Protein and nucleic acid laboratories need to move samples out of a gel onto a membrane without a tank of buffer. They need a semi-dry blotting unit: a wet stack of filter papers, gel and membrane is squeezed between two flat electrodes while a separate DC supply drives current through it.

One person loads it on the bench, runs it for up to an hour and rinses it in a sink with water and mild detergent. Rooms are at 5 to 40 °C. The buffer holds up to 20% methanol, and gas forms at both electrodes. The unit opens and closes without tools and goes together only one way round. Its poles are marked. The supply has its own switch and fuse.

The supply's leads end in 4 mm laboratory sockets, 18 mm deep, with sleeves up to 9 mm across over their last 20 mm. They push on and pull off with up to 15 N.

| Need | Target or limit |
|---|---|
| Gel and papers | up to 200 × 200 mm |
| Stack thickness | 3 to 15 mm |
| Electrodes parallel | within 0.5 mm over the gel |
| Squeeze on the stack, by hand | 50 N or more, evenly spread |
| Current | 400 mA at up to 25 V for 60 min |
| Buffer squeezed from a full-size 3 mm stack | 25 mL held, clear of the upper electrode |
| Footprint, with all that projects | 320 × 320 mm at most |
| Height on the thickest stack, without leads | 90 mm at most |
| Mass | 4.5 kg at most |
| Weight lifted to load it, dry | 20 N at most |
| Volume | 300 a year |
| Works cost | 450 euros at most |
| Tooling | 10,000 euros at most |

**Design reasoning**

**What the stack asks for**

The stack is soft, wet and anything from 3 to 15 mm thick, so it must set the gap itself. The electrodes have to follow it and stay parallel. At 400 mA and 25 V the heat is 10 W; whether the stack then needs cooling in a 40 °C room is to be measured. The harder demands are corrosion at the positive plate, buffer behind the plates and an even squeeze.

**Closing on 3 mm or 15 mm**

| Choice | Option | Result |
|---|---|---|
| Clamp | rear hinge set for 9 mm | 6 mm wrong at the hinge on a 15 mm stack; 0.5 mm is allowed across the gel |
| | one central screw on a bridge | 53.5 mm lid height + 12 bridge + 12 travel + 24.5 knob = 102 mm, too high |
| | **three studs with knobs** | three points set a plane at any thickness |
| Body | moulded | two tools of this size would overrun the tooling limit |
| | tray milled from a slab | cuts 219 × 219 × 12 mm, 0.68 kg, to waste |
| | **routed sheet, cemented** | no tools |
| Plates | 5 mm thick, self-supporting | adds 1.65 kg; the unit passes its 4.5 kg |
| | **2 mm, backed by acrylic** | 1.1 kg for both |

The studs stand in the tray's walls, which keeps the footprint down. One is in the middle of the left side and two are at the right corners, so the lid fits only one way.

Each stud reaches 38 mm above the floor. On a 15 mm stack it stands 6 mm above the lid; less its 1.5 mm chamfer, that is 2.8 turns of 3/8-16 thread. With no stack it stands 20 mm into the knob's 22 mm of thread.

For an even squeeze the lone knob must carry as much as the other two together. At 0.1 N m it presses with about 25 N, taking friction at 0.27: 100 / (9 × 0.27 + 4.25 × 0.37). The others then give 12.5 N each. With 15 N of lid, the stack feels 65 N.

The floor is 12 mm thick. Under 25 N at the lone stud, with a small stack 85 mm wide, it bends 25 × 76³ / (3 × 3000 × 36,600) = 0.03 mm. A 6 mm floor would bend eight times as much.

**Walls that hold the buffer**

With walls close against a 210 mm plate, a 3 mm stack leaves (210² − 200²) × 3 = 12 mL, which is too little. I set the walls 219 mm apart. The 4.5 mm moat and the space round the stack then hold (219² − 210²) × 2 + (219² − 200²) × 3 = 32 mL.

The walls rise 10 mm above the cathode. A 7 mm block carries the anode down between them. On a 3 mm stack the lid is still 2 mm clear of the walls; with none it lands on them, or if pushed aside on the rear plug's washer, with the plates at least 1 mm apart.

**Plates that last**

Steel dissolves as an anode, and graphite sheds particles into the papers. The anode is titanium with 2 µm of platinum. The cathode is not attacked that way, so it is plain 316 steel. This saves about 210 × 210 × 0.002 mm³ × 21.45 mg/mm³ = 1.9 g of platinum, the clearest saving towards the cost limit.

Both plates are 210 mm square. Each lies on the rim of a 1 mm deep recess full of silicone, which keeps buffer from its back, and is held by flush M3 screws. Over 20 K, acrylic outgrows titanium at a corner screw by 61 × 10⁻⁶ × 131 × 20 = 0.16 mm. I estimate 0.26 mm more from soaking. The 4 mm holes and 7 mm counterbores give 0.5 mm each way. In a 40 °C room that leaves 10 K for the current's heat; if it runs hotter, they must be wider.

**Taking current out of a wet tray**

No hole goes through the tray's floor. A steel strip, 7 × 0.5 mm, runs from the cathode's terminal across the moat and up a notch in the back wall, potted in silicone. It ends under a 4 mm plug. On the lid, a short titanium bar and a post join the anode to the second plug. Every contact is metal clamped on metal. A red and a white washer mark the poles.

**A lid that finds its studs**

The skirt lets the lid arrive 3.5 mm aside each way, 4.9 mm on the diagonal. The 14.5 mm holes with 1.5 mm lead-ins, meeting the studs' chamfers, catch it from 5.5 mm. The knob's hub, 21.6 mm across, still covers the hole with the lid pushed fully aside. The top is 6 mm sheet; 12 mm would add 5 N and use up the lifting limit.

**Making 300 a year**

| Piece | Material | Process and what it asks |
|---|---|---|
| Floor, four rails | acrylic, 12 mm | routed, drilled, tapped; round inside corners |
| Lid top, four skirts | acrylic, 6 mm | routed; flat cement faces |
| Anode block | acrylic | faced from 8 to 7 mm, routed, tapped |
| Cathode | stainless 316 | laser-cut, drilled, counterbored, passivated |
| Anode, anode link | titanium grade 2 | laser-cut, holes finished, platinised last |
| Cathode link | stainless 316 | laser-cut, bent twice |
| Posts | 316 below, platinised titanium above | turned, tapped through |
| Studs | acetal | turned; relief under the head |
| Guard round the lid's plug | acrylic | faced and parted from tube |
| Beds | silicone | poured |

Knobs with brass inserts, plugs, screws, nut, washers and feet are bought.

**Order of assembly**

1. Screw the studs up through the side rails. Cement all rails to the floor, which shuts in the studs' heads, and anneal at 80 °C.
2. Fit the feet and epoxy in the cathode post.
3. Bolt the link to the cathode, fill the recess with silicone, lay the plate and run in its screws. Fit the plug, pot the link and stick on the washer.
4. Cement skirts and block under the lid top and anneal.
5. Join post, link and anode on the bench, then bed and screw the anode to the block. Add plug, washer and guard.
6. Test continuity and insulation, lower the lid on a stack and run on the knobs.

**Check against the brief**

| Target | Verdict |
|---|---|
| 200 × 200 mm gel | met: 210 mm plates, 2.5 mm over with the lid aside; the flush screw heads lie under a full-size stack, so evenness there is to be tested |
| 3 to 15 mm | met at both ends: lid 2 mm clear of the walls, 2.8 turns of thread |
| Parallel within 0.5 mm | to be tested; a corner knob a quarter turn out uses it all, so knobs and lid need index marks |
| 50 N squeeze | to be tested; estimate 65 N |
| 400 mA, 25 V, 60 min | to be tested; the strip carries 0.22 A/mm² at its holes |
| 25 mL | met: 32 mL, standing level |
| Footprint | met: 288 mm over the knobs' sweep, of 320 |
| Height | met: 78 mm of 90 |
| 4.5 kg | met: specified at 3.75 kg; volumes give about 3.5 kg |
| 20 N lift | met: 15 N dry; wet suction may add 5 N |
| Leads | met: a 9 mm sleeve clears the lid's hole anywhere in its play, 2.75 mm a side against 2.5 |
| Gas | met: 0.27 L an hour leaves through 100 mm² round the rear lead |
| 20% methanol, rinsing | to be tested on cemented, annealed pieces; crazing would call for another plastic |
| Cost and tooling | not costed; each piece is to be priced before release; sheet parts, bought knobs and a steel cathode serve them |

These weak spots remain, and their hazards are open:
- The lone knob carries twice the load of the others, so users tighten by equal turns, not equal torque.
- Nothing limits the torque, and a hard twist can crush the gel or crack the lid; the knobs need a slipping clutch.
- The lid has 2.5 mm of play.
- The guard is 9.5 mm high against a 22 mm plug and must grow to cover it.
- The cathode's plug stands through the lid without being an interlock; we must ask the buyer whether opening has to cut the current.
- The anode's plug sits 10.5 mm beside its terminal screw, which costs a link.
- Swapped leads would dissolve the cathode, so a series diode must be added; strong alcohol crazes the acrylic, which a label must say.

design.py (build123d, millimetres) builds the pieces and their assembly, and ends with product, the parts list, where each made piece names the folder of its shop programs. Its other words: bodies: what moves as one, the first standing still; joins: how the copies of a body hold; joints: a tree, each at 0 in the pose drawn; after: joints that move first; holds_by: the pair that keeps a setting, or hand, or load; loose: taken away before the rest moves; stops: copies that meet at the end of a range; order: each copy with the way it comes from, and how far; show: about six seconds of the product at work; comes_out: pulls right out; prop: only held or worked on; yearly: how many are made in a year; spec: the ratings, loads, sizes and flows of such a product.

FILE: design.py
"""Semi-dry blotting unit, 20 x 20 cm: on its feet as in use, closed on a transfer stack."""
from math import atan2, cos, degrees, dist, radians, sin, tan

from build123d import *


# Cast acrylic sheet and electrode sheet
THIN = 6
THICK = 12
PLATE_T = 2

# Base
BASE, RAIL_W = 254, 17.5
WELL = BASE - 2 * RAIL_W
RAIL_AT = (BASE - RAIL_W) / 2
FOOT_D, FOOT_H, FOOT_RIM, FOOT_AT = 19, 9.5, 1, 113

# Lid
LID, LID_H, CORNER_R, EDGE_R, LID_HOLE = 273, 35, 2, 1.5, 14.5
LEAD_IN = 1.5  # with the stud's chamfer it catches the lid anywhere in the skirt's play
SKIRT_H = LID_H - THIN
SKIRT_AT = (LID - THIN) / 2
BLOCK_T = 7  # faced from 8 mm sheet
TIP_HOLE, TIP_DEPTH = 3.2, 2  # the screws' tips set the block in its place while it is cemented
GUARD_D, GUARD_WALL, GUARD_H = 19, 1.5, 9.5

# Electrodes and their flush M3 screws; holes and counterbores let the acrylic grow 0.5 each way under a plate
PLATE, PLATE_R, SCREW_AT, TERMINAL_X = 210, 1, 92.5, 68.5
M3, M3_PITCH, M3_CORE, HEAD_D, HEAD_H, SINK_D, SINK_DEPTH = 3, 0.5, 2.5, 6, 0.8, 7, 0.9
SCREW_L, SCREW_HOLE, TAP_DEPTH, DRILL_DEPTH = 8, 4, 8, 9.5
BED, BED_T, BED_R = 206, 1, 5  # each plate lies on the rim of a recess that is full of silicone
STACK_L, STACK_W, STACK_T = 85, 75, 9  # two mini gels with their papers and membranes

# Terminals
CATHODE_PLUG_X, ANODE_PLUG_X = 73, 79
POST_D, POST_EDGE, CATHODE_POST_L = 7.9, 0.3, 8
POST_HOLE, POST_PASS = 8.3, 9.5  # 0.2 a side for epoxy in the rail, 0.8 for silicone in the lid
POST_SCREW_L, CONE_D = 6, 6.72
LINK_W, LINK_T, SLOT_W, SLOT_DEPTH = 10, 3, 12, 3.5
STRAP_W, STRAP_T, STRAP_R, STRAP_HOLE, RISER_AT, CHANNEL_W = 7, 0.5, 0.5, 3.4, 18.5, 10
SEAL_D, SEAL_H = 16, 1.5  # the silicone that covers the cathode link across the moat and up the wall
NUT_AF, NUT_H, SPRING_D, SPRING_BORE, SPRING_T, NUT_ROOM = 5.5, 2.4, 7, 3.2, 0.5, 8
WASHER_D, WASHER_BORE, WASHER_T = 12.7, 8.4, 0.8  # clears the hexagon, so the plug seats on metal in any sheet
HEX_AF, HEX_H = 6.35, 4
PIN_D, BULGE_D, PIN_L = 3.7, 4.3, 18  # mates with a 4 mm laboratory socket, which presses the leaves in
NECK_L, LEAF_L, LEAF_GAP, NOSE_R = 3.5, 12, 0.4, 1.5
SHANK_L = 5

# Clamp: 3/8-16 UNC studs and four-armed knobs
STUD_D, STUD_PITCH, STUD_CORE, STUD_L, STUD_EDGE = 9.525, 25.4 / 16, 8, 38, 1.5
STUD_HEAD_D, STUD_HEAD_H, RELIEF_D, RELIEF_W = 11.5, 3, 7.2, 2.5
POCKET_D, HEAD_ROOM = 12, 3.2
KNOB_D, ARM_H, HUB_D, HUB_H, KNOB_TURNS = 51, 12, 22, 12.5, (60, 60, 45)
SCALLOP_R, SCALLOP_AT, TIP_R, ARM_R, DRAFT, DISH_D, DISH_DEPTH = 21, 35, 2, 1.5, 1, 19, 0.5
INSERT_D, INSERT_L = 14, 22

# Places
FIXINGS = [(x, y) for x in (-SCREW_AT, SCREW_AT) for y in (-SCREW_AT, SCREW_AT)]
FEET = [(x, y) for x in (-FOOT_AT, FOOT_AT) for y in (-FOOT_AT, FOOT_AT)]
STUDS = [(-RAIL_AT, 0), (RAIL_AT, RAIL_AT), (RAIL_AT, -RAIL_AT)]
CATHODE_SCREW, CATHODE_PLUG = (TERMINAL_X, SCREW_AT), (CATHODE_PLUG_X, RAIL_AT)
ANODE_SCREW, ANODE_PLUG = (-TERMINAL_X, -SCREW_AT), (-ANODE_PLUG_X, -SCREW_AT)
SEAT_SCREW, SEAT_PLUG = [(-x, y) for x, y in (ANODE_SCREW, ANODE_PLUG)]  # the same, with the lid turned over
CATHODE_LINK_L, ANODE_LINK_L = dist(CATHODE_SCREW, CATHODE_PLUG), dist(ANODE_SCREW, ANODE_PLUG)
LINK_ANGLE = degrees(atan2(RAIL_AT - SCREW_AT, CATHODE_PLUG_X - TERMINAL_X))
SEAL = (TERMINAL_X + (PLATE / 2 - SCREW_AT) / tan(radians(LINK_ANGLE)), PLATE / 2)  # where the link leaves the plate
RAIL_SEAL, RAIL_PLUG = [(x, y - RAIL_AT) for x, y in (SEAL, CATHODE_PLUG)]  # the same, on the back rail
ANODE_POST_L = BLOCK_T - LINK_T + THIN
UNDER_HEAD = PLATE_T - SINK_DEPTH

# Levels above the bench
Z_WELL = FOOT_H + THICK
Z_RAIL = Z_WELL + THICK
Z_CATHODE = Z_WELL + PLATE_T
Z_ANODE = Z_CATHODE + STACK_T
Z_CEILING = Z_ANODE + PLATE_T + BLOCK_T
Z_TOP = Z_CEILING + THIN
DROP = Z_CEILING - Z_RAIL  # empty, the lid lands on the rails with the plates 1 apart

UP = (Align.CENTER, Align.CENTER, Align.MIN)
DOWN = (Align.CENTER, Align.CENTER, Align.MAX)


def recess():
    """The room of an electrode's bed, below z = 0"""
    with BuildPart() as room:
        with BuildSketch():
            RectangleRounded(BED, BED, BED_R)
        extrude(amount=-BED_T)
    return room.part


def cathode_room():
    """The recess, with a way out for the link and a pocket for the terminal nut"""
    with BuildPart() as room:
        add(recess())
        with Locations(SEAL):
            Cylinder(SEAL_D / 2, BED_T, align=DOWN)
        with Locations(CATHODE_SCREW):
            Cylinder(POCKET_D / 2, NUT_ROOM, align=DOWN)
    return room.part


def anode_room():
    """The recess, with a slot for the link and holes for the post and the terminal screw"""
    with BuildPart() as room:
        add(recess())
        with BuildSketch():
            SlotCenterPoint((Vector(SEAT_SCREW) + Vector(SEAT_PLUG)) / 2, SEAT_PLUG, SLOT_W)
        extrude(amount=-SLOT_DEPTH)
        for place, diameter in ((SEAT_PLUG, POST_PASS), (SEAT_SCREW, SCREW_HOLE)):
            with Locations(place):
                Cylinder(diameter / 2, BLOCK_T, align=DOWN)
    return room.part


def make_base_floor():
    with BuildPart() as floor:
        Box(BASE, BASE, THICK, align=UP)
        add(Pos(Z=THICK) * cathode_room(), mode=Mode.SUBTRACT)
        with Locations([(*p, THICK) for p in FIXINGS]):
            Hole(M3 / 2, TAP_DEPTH)
            Hole(M3_CORE / 2, DRILL_DEPTH)
        with Locations([(*p, THICK) for p in STUDS]):  # the studs' heads, which also set the side rails
            Hole(POCKET_D / 2, HEAD_ROOM)
    return floor.part


def rail(length, studs=()):
    with BuildPart() as bar:
        Box(length, RAIL_W, THICK, align=UP)
        if studs:
            with Locations([(x, 0) for x in studs]):
                Hole(STUD_D / 2)
    return bar.part


def make_left_rail():
    return rail(BASE, [0])


def make_right_rail():
    return rail(BASE, [-RAIL_AT, RAIL_AT])


def make_front_rail():
    return rail(WELL)


def make_back_rail():
    """The cathode link rises in a notch of the inner wall and lies flush in the top."""
    with BuildPart() as bar:
        add(rail(WELL))
        with Locations(RAIL_SEAL):
            Hole(SEAL_D / 2, THICK)
        with BuildSketch(Plane.XY.offset(THICK)):
            SlotCenterPoint((Vector(RAIL_SEAL) + Vector(RAIL_PLUG)) / 2, RAIL_PLUG, CHANNEL_W)
        extrude(amount=-STRAP_T, mode=Mode.SUBTRACT)
        with Locations((*RAIL_PLUG, THICK)):
            Hole(POST_HOLE / 2, STRAP_T + CATHODE_POST_L)
    return bar.part


def make_lid_top():
    with BuildPart() as top:
        with BuildSketch():
            RectangleRounded(LID, LID, CORNER_R)
        extrude(amount=THIN)
        fillet(top.edges().group_by(Axis.Z)[-1], EDGE_R)
        with Locations(*STUDS, CATHODE_PLUG):
            Hole(LID_HOLE / 2)
            Cone(LID_HOLE / 2 + LEAD_IN, LID_HOLE / 2, LEAD_IN, align=UP, mode=Mode.SUBTRACT)
        with Locations(ANODE_PLUG):
            Hole(POST_PASS / 2)
        with Locations(*FIXINGS, ANODE_SCREW):
            Hole(TIP_HOLE / 2, TIP_DEPTH)
    return top.part


def make_long_skirt():
    """Lies with its outer face up; its rounded ends are the lid's corners."""
    with BuildPart() as strip:
        Box(LID, SKIRT_H, THIN)
        fillet(strip.edges().filter_by(Axis.Y).group_by(Axis.Z)[-1], CORNER_R)
    return strip.part


def make_short_skirt():
    with BuildPart() as strip:
        Box(LID - 2 * THIN, SKIRT_H, THIN)
    return strip.part


def make_anode_block():
    with BuildPart() as block:
        with BuildSketch():
            RectangleRounded(PLATE, PLATE, PLATE_R)
        extrude(amount=BLOCK_T)
        add(Pos(Z=BLOCK_T) * anode_room(), mode=Mode.SUBTRACT)
        with Locations(FIXINGS):
            Hole(M3 / 2)
    return block.part


def electrode(terminal):
    """Lies with its working face up."""
    with BuildPart() as plate:
        with BuildSketch():
            RectangleRounded(PLATE, PLATE, PLATE_R)
        extrude(amount=PLATE_T)
        with Locations([(*p, PLATE_T) for p in FIXINGS + [terminal]]):
            CounterBoreHole(SCREW_HOLE / 2, SINK_D / 2, SINK_DEPTH)
    return plate.part


def make_cathode():
    return electrode(CATHODE_SCREW)


def make_anode():
    return electrode(SEAT_SCREW)


def make_cathode_link():
    """A soft strip from the plate's back to the plug; it bends to suit the thickness of the rail's sheet."""
    low, high = -STRAP_T / 2, THICK - STRAP_T / 2
    with BuildPart() as strap:
        with BuildSketch(Plane.XZ):
            with BuildLine():
                FilletPolyline((-STRAP_W, low), (RISER_AT - low, low), (RISER_AT - low, high), (CATHODE_LINK_L + STRAP_W, high),
                               radius=STRAP_R + STRAP_T / 2)
            trace(line_width=STRAP_T)
        extrude(amount=STRAP_W, both=True)
        with BuildSketch():
            SlotCenterPoint((CATHODE_LINK_L / 2, 0), (0, 0), STRAP_W)
        extrude(amount=2 * THICK, both=True, mode=Mode.INTERSECT)
        with Locations((0, 0), (CATHODE_LINK_L, 0)):
            Hole(STRAP_HOLE / 2)
    return strap.part


def make_anode_link():
    """Joins the plate's terminal screw to the post beside it"""
    with BuildPart() as bar:
        with BuildSketch():
            SlotCenterPoint((ANODE_LINK_L / 2, 0), (0, 0), LINK_W)
        extrude(amount=LINK_T)
        Hole(M3 / 2)
        with Locations((ANODE_LINK_L, 0, LINK_T)):
            CounterSinkHole(SCREW_HOLE / 2, CONE_D / 2, counter_sink_angle=90)
    return bar.part


def post(length):
    """The plug's seat, tapped right through"""
    with BuildPart() as bush:
        Cylinder(POST_D / 2, length, align=UP)
        chamfer(bush.edges().filter_by(GeomType.CIRCLE), POST_EDGE)
        Hole(M3 / 2)
    return bush.part


def make_cathode_post():
    return post(CATHODE_POST_L)


def make_anode_post():
    return post(ANODE_POST_L)


def make_cathode_bed():
    """Silicone that bonds the plate, seals its back and pots the link up to the rail's top; z = 0 is the plate's back."""
    with BuildPart() as bed:
        add(cathode_room())
        for start, height in ((PLATE / 2, SEAL_H), (WELL / 2, THICK)):
            with BuildSketch():
                with Locations(SEAL):
                    Circle(SEAL_D / 2)
                split(bisect_by=Plane.ZX.offset(start))
            extrude(amount=height)
        with BuildSketch(Plane.XY.offset(THICK)):
            SlotCenterPoint((Vector(SEAL) + Vector(CATHODE_PLUG)) / 2, CATHODE_PLUG, CHANNEL_W)
            split(bisect_by=Plane.ZX.offset(WELL / 2))
        extrude(amount=-STRAP_T)
        with Locations([(*p, UNDER_HEAD) for p in FIXINGS + [CATHODE_SCREW]]):
            add(make_screw(), mode=Mode.SUBTRACT)
        with Locations(Pos(*CATHODE_SCREW) * Rot(Z=LINK_ANGLE)):
            add([make_cathode_link(), Pos(Z=-STRAP_T - SPRING_T) * ring(SPRING_D, M3, SPRING_T),
                 Pos(Z=-STRAP_T - SPRING_T - NUT_H) * make_nut()], mode=Mode.SUBTRACT)
        with Locations(CATHODE_SCREW, (*CATHODE_PLUG, THICK)):
            Cylinder(STRAP_HOLE / 2, STRAP_T, align=DOWN, mode=Mode.SUBTRACT)
    return bed.part


def make_anode_bed():
    """Silicone that bonds the plate, seals its back and pots link and post up to the lid's top"""
    with BuildPart() as bed:
        add(anode_room())
        with Locations(SEAT_PLUG):
            Cylinder(POST_PASS / 2, BLOCK_T + THIN, align=DOWN)
            Cylinder(POST_D / 2, BLOCK_T + THIN, align=DOWN, mode=Mode.SUBTRACT)
        with BuildSketch():
            SlotCenterPoint((Vector(SEAT_SCREW) + Vector(SEAT_PLUG)) / 2, SEAT_PLUG, LINK_W)
        extrude(amount=-LINK_T, mode=Mode.SUBTRACT)
        with Locations(*FIXINGS, SEAT_SCREW):
            Hole(M3 / 2)
    return bed.part


def make_plug():
    """4 mm plug with an M3 shank; its four bowed leaves are solid, at their free size"""
    root, tip = HEX_H + NECK_L, HEX_H + PIN_L
    with BuildPart() as plug:
        Cylinder(PIN_D / 2, tip, align=UP)
        fillet(plug.edges().sort_by(Axis.Z)[-1], NOSE_R)
        with BuildSketch(Plane.XZ):
            with BuildLine():
                bow = ThreePointArc((PIN_D / 2, root), (BULGE_D / 2, root + LEAF_L / 2), (PIN_D / 2, root + LEAF_L))
                Polyline(bow @ 1, (0, root + LEAF_L), (0, root), bow @ 0)
            make_face()
        revolve(axis=Axis.Z)
        with Locations((0, 0, root)), PolarLocations(BULGE_D / 2, 4, start_angle=45):
            Box(LEAF_GAP, LEAF_GAP, LEAF_L, align=UP, mode=Mode.SUBTRACT)
        with BuildSketch():
            RegularPolygon(HEX_AF / 2, 6, major_radius=False)
        extrude(amount=HEX_H)
        Cylinder(M3 / 2, SHANK_L, align=DOWN)
    return plug.part


def ring(diameter, bore, height):
    with BuildPart() as tube:
        Cylinder(diameter / 2, height, align=UP)
        Hole(bore / 2)
    return tube.part


def make_guard():
    return ring(GUARD_D, GUARD_D - 2 * GUARD_WALL, GUARD_H)


def make_stud():
    """Screwed up through its rail; the knurled head is shut in between rail and floor, so it can wind neither way."""
    with BuildPart() as stud:
        with BuildSketch(Plane.XZ):
            flank = (STUD_D - RELIEF_D) / 2
            Polygon((0, -STUD_HEAD_H), (STUD_HEAD_D / 2, -STUD_HEAD_H), (STUD_HEAD_D / 2, 0), (RELIEF_D / 2, 0),
                    (RELIEF_D / 2, RELIEF_W), (STUD_D / 2, RELIEF_W + flank), (STUD_D / 2, STUD_L - STUD_EDGE),
                    (STUD_D / 2 - STUD_EDGE, STUD_L), (0, STUD_L), align=None)
        revolve(axis=Axis.Z)
    return stud.part


def make_knob_insert():
    return ring(INSERT_D, STUD_D, INSERT_L)


def make_knob():
    with BuildPart() as knob:
        with BuildSketch(Plane.XY.offset(HUB_H)) as star:
            Circle(KNOB_D / 2)
            with PolarLocations(SCALLOP_AT, 4, start_angle=45):
                Circle(SCALLOP_R, mode=Mode.SUBTRACT)
            fillet(star.vertices(), TIP_R)
        extrude(amount=ARM_H)
        draft(knob.faces().filter_by(GeomType.CYLINDER), Plane.XY.offset(HUB_H), DRAFT)
        fillet(knob.faces().filter_by(Plane.XY).edges(), ARM_R)
        with BuildSketch(Plane.XY.offset(HUB_H).reverse()):
            Circle(HUB_D / 2)
        extrude(amount=HUB_H, taper=DRAFT)
        Cylinder(INSERT_D / 2, INSERT_L, align=UP, mode=Mode.SUBTRACT)
        with Locations((0, 0, HUB_H + ARM_H)):
            Hole(DISH_D / 2, DISH_DEPTH)
    return knob.part


def make_screw():
    """M3 with an ultra-low head and a cross recess."""
    with BuildPart() as screw:
        Cylinder(HEAD_D / 2, HEAD_H, align=UP)
        Cylinder(M3 / 2, SCREW_L, align=DOWN)
        with Locations((0, 0, HEAD_H)), PolarLocations(0, 2, angular_range=180):
            Box(3, 0.6, 0.6, align=DOWN, mode=Mode.SUBTRACT)
    return screw.part


def make_post_screw():
    """ISO 10642 M3, with a socket for a 2 mm key."""
    with BuildPart() as screw:
        Cone(M3 / 2, CONE_D / 2, (CONE_D - M3) / 2, align=DOWN)
        Cylinder(M3 / 2, POST_SCREW_L, align=DOWN)
        with BuildSketch():
            RegularPolygon(1, 6, major_radius=False)
        extrude(amount=-1.3, mode=Mode.SUBTRACT)
    return screw.part


def make_nut():
    """ISO 4032 M3."""
    with BuildPart() as nut:
        with BuildSketch():
            RegularPolygon(NUT_AF / 2, 6, major_radius=False)
        extrude(amount=NUT_H)
        Hole(M3 / 2)
    return nut.part


def make_foot():
    with BuildPart() as foot:
        with BuildSketch(Plane.XZ):
            with Locations((0, -FOOT_RIM)):
                Ellipse(FOOT_D / 2, FOOT_H - FOOT_RIM)
            Rectangle(FOOT_D, FOOT_RIM, align=(Align.CENTER, Align.MAX))
            Rectangle(FOOT_D, FOOT_H, align=(Align.MIN, Align.MAX), mode=Mode.INTERSECT)
        revolve(axis=Axis.Z)
    return foot.part


def make_stack():
    """Papers, gels and membranes as one slab"""
    with BuildPart() as stack:
        Box(STACK_L, STACK_W, STACK_T, align=UP)
    return stack.part


if __name__ == "__main__":
    screw, plug, foot = make_screw(), make_plug(), make_foot()
    washer, spring_washer = ring(WASHER_D, WASHER_BORE, WASHER_T), ring(SPRING_D, SPRING_BORE, SPRING_T)
    stud, knob, insert = make_stud(), make_knob(), make_knob_insert()
    long_skirt, short_skirt = make_long_skirt(), make_short_skirt()
    over, across = Rot(Y=180), Rot(Z=90)
    skirt = Pos(0, -SKIRT_AT, Z_CEILING - SKIRT_H / 2) * Rot(X=90)
    terminal = Pos(*CATHODE_SCREW, Z_WELL) * Rot(Z=LINK_ANGLE)
    assembly = Compound(children=[
        Pos(Z=FOOT_H) * make_base_floor(),  # Base floor-1
        Pos(-RAIL_AT, 0, Z_WELL) * across * make_left_rail(),  # Left rail-1
        Pos(RAIL_AT, 0, Z_WELL) * across * make_right_rail(),  # Right rail-1
        Pos(0, -RAIL_AT, Z_WELL) * make_front_rail(),  # Front rail-1
        Pos(0, RAIL_AT, Z_WELL) * make_back_rail(),  # Back rail-1
        *[Pos(*p, FOOT_H) * foot for p in FEET],  # Foot
        *[Pos(*p, Z_WELL) * stud for p in STUDS],  # Stud
        Pos(Z=Z_WELL) * make_cathode(),  # Cathode-1
        Pos(Z=Z_WELL) * make_cathode_bed(),  # Cathode bed-1
        *[Pos(*p, Z_WELL + UNDER_HEAD) * screw for p in FIXINGS + [CATHODE_SCREW]],  # Cathode screw
        terminal * make_cathode_link(),  # Cathode link-1
        terminal * Pos(Z=-STRAP_T - SPRING_T) * spring_washer,  # Spring washer-1
        terminal * Pos(Z=-STRAP_T - SPRING_T - NUT_H) * make_nut(),  # Terminal nut-1
        Pos(*CATHODE_PLUG, Z_RAIL - STRAP_T - CATHODE_POST_L) * make_cathode_post(),  # Cathode post-1
        Pos(*CATHODE_PLUG, Z_RAIL) * washer,  # Cathode washer-1
        Pos(*CATHODE_PLUG, Z_RAIL) * plug,  # Plug-1
        Pos(Z=Z_CATHODE) * make_stack(),  # Transfer stack-1
        Pos(Z=Z_CEILING) * make_lid_top(),  # Lid top-1
        *[Rot(Z=a) * skirt * long_skirt for a in (90, 270)],  # Long skirt
        *[Rot(Z=a) * skirt * short_skirt for a in (0, 180)],  # Short skirt
        Pos(Z=Z_CEILING) * over * make_anode_block(),  # Anode block-1
        Pos(Z=Z_ANODE + PLATE_T) * over * make_anode(),  # Anode-1
        Pos(Z=Z_ANODE + PLATE_T) * over * make_anode_bed(),  # Anode bed-1
        *[Pos(*p, Z_ANODE + SINK_DEPTH) * over * screw for p in FIXINGS + [ANODE_SCREW]],  # Anode screw
        Pos(*ANODE_SCREW, Z_ANODE + PLATE_T + LINK_T) * over * make_anode_link(),  # Anode link-1
        Pos(*ANODE_PLUG, Z_ANODE + PLATE_T) * over * make_post_screw(),  # Anode post screw-1
        Pos(*ANODE_PLUG, Z_TOP - ANODE_POST_L) * make_anode_post(),  # Anode post-1
        Pos(*ANODE_PLUG, Z_TOP) * washer,  # Anode washer-1
        Pos(*ANODE_PLUG, Z_TOP) * plug,  # Plug-2
        Pos(*ANODE_PLUG, Z_TOP) * make_guard(),  # Guard-1
        *[Pos(*p, Z_TOP) * Rot(Z=a) * knob for p, a in zip(STUDS, KNOB_TURNS)],  # Knob
        *[Pos(*p, Z_TOP) * insert for p in STUDS],  # Knob insert
    ])


def copies(name, count):
    return [f"{name}-{n + 1}" for n in range(count)]


def made(name, material, finish, *threads):
    return {name: {"folder": name.lower().replace(" ", "_"), "material": material, "finish": finish, "threads": list(threads)}}


def thread(d, start, end, at=(0, 0), male=False):
    return {"male": male, "d": d, "pitch": M3_PITCH if d == M3 else STUD_PITCH, "from": [*at, start], "to": [*at, end]}


def put(names, way, travel=25):
    return {"put": names, "from": way, "travel": travel}


def poured(name):
    return {"put": [name], "in_place": "poured"}


def act(name, handling, by, curve, source="estimated"):
    return {"act": name, **handling, "from": curve[0][0], "to": curve[-1][0], "by": by, "curve": curve, "source": source}


SMOKED = "#231c19 plastic"  # the sheet is dark and faintly see-through
STEEL, TITANIUM = ("stainless steel 316", "stainless steel"), ("titanium grade 2", "titanium")
ABOVE, BELOW = [0, 0, 1], [0, 0, -1]
RAILS = ["Left rail-1", "Right rail-1", "Front rail-1", "Back rail-1"]
SKIRTS = copies("Long skirt", 2) + copies("Short skirt", 2)
KNOBS = {n: f"knob {n}" for n in (1, 2, 3)}
SCREW = {"bought": "ultra-low-head screw M3x8, cross recess, head 6 x 0.8", "threads": [thread(M3, 0, -SCREW_L, male=True)]}
KNOB = {"bought": "four-armed phenolic knob 51, with brass insert 3/8-16"}
SILICONE = ("silicone", "#b4b4b0 rubber")  # two-part, on primed faces

LIFT, CARRY, CARRY_SLOPE = 80, 190, radians(10)
SHUT = -360 * DROP / STUD_PITCH  # degrees down to the lid with no stack in
FREE = round(360 * (Z_WELL + STUD_L - Z_TOP) / STUD_PITCH)  # degrees until a knob leaves its stud
OFF = round(360 * (LIFT + 5) / STUD_PITCH)  # past FREE it is in the hand, and is laid aside without turning
knobs_on, knobs_free, knobs_off = [dict.fromkeys(KNOBS.values(), turn) for turn in (0, FREE, OFF)]

AT_LEAD = {"mate": "4 mm socket", "grip": "Plug-2", "at": [*ANODE_PLUG, Z_TOP + PIN_L], "hold": "Lid top-1"}
AT_KNOB = {"joint": "knob 1", "grip": "Knob-1", "at": [*STUDS[0], Z_TOP + HUB_H + ARM_H / 2], "hold": "Base floor-1"}
AT_LID = {"joint": "lid", "grip": "Long skirt-1", "at": [SKIRT_AT, 0, Z_CEILING - SKIRT_H], "hold": "Base floor-1"}
AT_STACK = {"joint": "stack", "grip": "Transfer stack-1", "at": [0, -STACK_W / 2, Z_ANODE - STACK_T / 2], "hold": "Base floor-1"}
LEAVES = ["bought leaf spring of the plug"]
CLAMP = [["Knob insert-1", "Stud-1"], ["Knob-1", "Lid top-1"], "squeeze of the wet stack"]

product = {
    "name": "Semi-dry blotting unit, 20 x 20 cm",
    "yearly": 300,
    "pieces": {
        **made("Base floor", "acrylic", SMOKED, *[thread(M3, THICK - BED_T, THICK - TAP_DEPTH, p) for p in FIXINGS]),
        **made("Left rail", "acrylic", SMOKED, thread(STUD_D, 0, THICK)),
        **made("Right rail", "acrylic", SMOKED, *[thread(STUD_D, 0, THICK, (x, 0)) for x in (-RAIL_AT, RAIL_AT)]),
        **made("Front rail", "acrylic", SMOKED),
        **made("Back rail", "acrylic", SMOKED),
        **made("Lid top", "acrylic", SMOKED),
        **made("Long skirt", "acrylic", SMOKED),
        **made("Short skirt", "acrylic", SMOKED),
        **made("Anode block", "acrylic", SMOKED, *[thread(M3, 0, BLOCK_T - BED_T, p) for p in FIXINGS]),
        **made("Guard", "acrylic", "clear"),
        **made("Cathode", *STEEL),
        **made("Cathode bed", *SILICONE),
        **made("Cathode link", *STEEL),
        **made("Cathode post", *STEEL, thread(M3, 0, CATHODE_POST_L)),
        **made("Anode", *TITANIUM),  # the matt grey skin of plate, link and post is platinum
        **made("Anode bed", *SILICONE),
        **made("Anode link", *TITANIUM, thread(M3, 0, LINK_T)),
        **made("Anode post", *TITANIUM, thread(M3, 0, ANODE_POST_L)),
        **made("Stud", "acetal (POM)", "#ece6d2 plastic", thread(STUD_D, RELIEF_W, STUD_L, male=True)),
        "Knob": {**KNOB, "material": "bakelite", "finish": "black plastic"},
        "Knob insert": {**KNOB, "material": "brass C360", "finish": "brass", "threads": [thread(STUD_D, 0, INSERT_L)]},
        "Plug": {"bought": "4 mm banana plug, leaf spring, gilded, M3 stud", "material": "brass C360", "finish": "gold",
                 "threads": [thread(M3, 0, -SHANK_L, male=True)]},
        "Cathode screw": {**SCREW, "material": STEEL[0], "finish": STEEL[1]},
        "Anode screw": {**SCREW, "material": TITANIUM[0], "finish": TITANIUM[1]},
        "Terminal nut": {"bought": "ISO4032 M3", "material": STEEL[0], "finish": STEEL[1]},
        "Spring washer": {"bought": "DIN137 M3", "material": STEEL[0], "finish": STEEL[1]},
        "Anode post screw": {"bought": "ISO10642 M3x6", "material": TITANIUM[0], "finish": TITANIUM[1]},
        "Cathode washer": {"bought": "nylon washer 8.4 x 12.7 x 0.8", "material": "PA6", "finish": "white plastic"},
        "Anode washer": {"bought": "nylon washer 8.4 x 12.7 x 0.8, red", "material": "PA6", "finish": "red plastic"},
        "Foot": {"bought": "self-adhesive domed foot 19 x 9.5", "material": "rubber PU", "finish": "#b9bcc2 rubber"},  # milky clear
        "Transfer stack": {"bought": "wet filter papers, gels and membranes 85 x 75 x 9", "material": "felt",
                           "finish": "white felt", "grams": 58, "prop": True},
    },
    "bodies": {
        "base": ["Base floor-1"],
        "stack": ["Transfer stack-1"],
        "lid": ["Lid top-1", *SKIRTS, "Anode block-1", "Anode-1", "Anode bed-1", *copies("Anode screw", 5), "Anode link-1",
                "Anode post-1", "Anode post screw-1", "Anode washer-1", "Plug-2", "Guard-1"],
        **{k: [f"Knob-{n}", f"Knob insert-{n}"] for n, k in KNOBS.items()},
    },
    "joins": [
        # Solvent cement at the seams; the block takes a two-part acrylic cement, which has no solvent to lose
        *[[c, "Base floor-1", "glue"] for c in RAILS],
        *[[c, "Lid top-1", "glue"] for c in SKIRTS + ["Anode block-1", "Guard-1"]],
        *[[a, b, "glue"] for frame in (RAILS, SKIRTS) for a in frame[:2] for b in frame[2:]],
        # Silicone
        *[["Cathode bed-1", c, "glue"] for c in ("Base floor-1", "Back rail-1", "Cathode-1")],
        *[["Anode bed-1", c, "glue"] for c in ("Anode block-1", "Lid top-1", "Anode-1")],
        ["Cathode washer-1", "Back rail-1", "glue"],
        ["Anode washer-1", "Lid top-1", "glue"],
        # Epoxy on the post's knurl, adhesive on top of the feet
        ["Cathode post-1", "Back rail-1", "glue"],
        *[[c, "Base floor-1", "glue"] for c in copies("Foot", 4)],
    ],
    "joints": [
        *[{"name": k, "type": "screw", "on": "base", "moves": k, "at": [*p, Z_TOP], "axis": ABOVE,
           "pitch": STUD_PITCH, "range": [SHUT, OFF], "comes_out": True, "after": {"lid": -DROP}} for k, p in zip(KNOBS.values(), STUDS)],
        {"name": "lid", "type": "slide", "on": "base", "moves": "lid", "at": [0, 0, Z_TOP], "axis": ABOVE,
         "range": [-DROP, LIFT], "comes_out": True, "holds_by": "hand", "after": knobs_off},
        {"name": "stack", "type": "slide", "on": "base", "moves": "stack", "at": [0, 0, Z_CATHODE],
         "axis": [0, -cos(CARRY_SLOPE), sin(CARRY_SLOPE)], "range": [0, CARRY], "loose": True, "after": {**knobs_off, "lid": LIFT}},
    ],
    "stops": [  # these are the ends when it is empty; in use the stack stops lid and knobs sooner, at 0 as drawn
        *[{"joint": k, "at": SHUT, "between": [f"Knob-{n}", "Lid top-1"]} for n, k in KNOBS.items()],
        {"joint": "lid", "at": -DROP, "between": ["Lid top-1", "Left rail-1"]},
        {"joint": "stack", "at": 0, "between": ["Transfer stack-1", "Cathode-1"]},
    ],
    "order": [
        {"put": ["Base floor-1"]},
        {"group": "left side", "steps": [{"put": ["Left rail-1"]}, put(["Stud-1"], BELOW, 45)]},
        {"group": "right side", "steps": [{"put": ["Right rail-1"]}, put(["Stud-2", "Stud-3"], BELOW, 45)]},
        put(["@left side", "@right side"], ABOVE),
        put(RAILS[2:], ABOVE),
        put(copies("Foot", 4), BELOW),
        put(["Cathode post-1"], ABOVE),
        {"group": "cathode", "steps": [
            {"put": ["Cathode-1"]},
            put(["Cathode screw-5"], ABOVE),
            *[put([c], BELOW) for c in ("Cathode link-1", "Spring washer-1", "Terminal nut-1")]]},
        put(["@cathode"], ABOVE),
        put(copies("Cathode screw", 4), ABOVE),
        put(["Plug-1"], ABOVE),
        poured("Cathode bed-1"),
        put(["Cathode washer-1"], ABOVE, 30),
        put(["Transfer stack-1"], ABOVE, 45),
        {"group": "anode", "steps": [
            {"put": ["Anode post-1"]},
            *[put([c], BELOW) for c in ("Anode link-1", "Anode post screw-1", "Anode-1", "Anode screw-5")]]},
        {"group": "lid", "steps": [
            {"put": ["Lid top-1"]},
            put(SKIRTS[:2], BELOW),
            put(SKIRTS[2:], BELOW, 35),
            *[put([c], BELOW, 40) for c in ("Anode block-1", "@anode")],
            put(copies("Anode screw", 4), BELOW, 35),
            poured("Anode bed-1"),
            *[put([c], ABOVE) for c in ("Plug-2", "Anode washer-1", "Guard-1")]]},
        put(["@lid"], ABOVE, LIFT),
        *[put([f"Knob-{n}", f"Knob insert-{n}"], ABOVE) for n in KNOBS],
    ],
    "show": [
        {"move": knobs_free, "seconds": 1.2},
        {"move": {**knobs_off, "lid": LIFT}, "seconds": 1},
        {"move": {"stack": CARRY}, "seconds": 0.9},
        {"move": {"stack": 0}, "seconds": 0.9},
        {"move": {**knobs_free, "lid": 0}, "seconds": 1},
        {"move": knobs_on, "seconds": 1.2},
    ],
    "spec": {
        "size": [None, None, Z_TOP + HUB_H + ARM_H], "grams": 3750,
        "volts": 25, "watts": 10, "range_c": [5, 40],  # from a separate DC supply, which has the switch and the fuse
        "loads": [{"joint": k, "newton_metres": 0.1} for k in KNOBS.values()],
        "mates": [[plug, "4 mm plug"] for plug in copies("Plug", 2)],
        "wetted": ["Base floor-1", *RAILS, "Anode block-1", *copies("Cathode screw", 5), *copies("Anode screw", 5),
                   "Cathode-1", "Cathode bed-1", "Anode-1", "Anode bed-1"],
        "meets": ["water", "transfer buffer with up to 20% methanol"],
        "acts": [
            act("pull off lead", AT_LEAD, LEAVES, [[0, 11], [9, 11], [14, 0], [PIN_L, 0]]),
            act("undo knob", AT_KNOB, CLAMP, [[0, 70], [45, 30], [90, 4], [FREE, 3]]),
            act("lift", AT_LID, ["suction"], [[0, 15], [0.5, 20], [2, 15], [LIFT, 15]]),
            act("peel off stack", AT_STACK, ["suction"], [[0, 0.1], [2, 1], [20, 0.1], [CARRY, 0.1]]),
            act("lay stack", AT_STACK, [], [[CARRY, -0.1], [0, -0.1]], "worked"),
            act("lower lid", AT_LID, [], [[LIFT, -15], [0.5, -15], [0, 0]], "worked"),
            act("tighten knob", AT_KNOB, CLAMP, [[FREE, 3], [90, 4], [45, 45], [0, 100]]),
            act("push on lead", AT_LEAD, LEAVES, [[0, 0], [4, 0], [8, 14], [10, 11], [PIN_L, 11]]),
        ],
    },
}
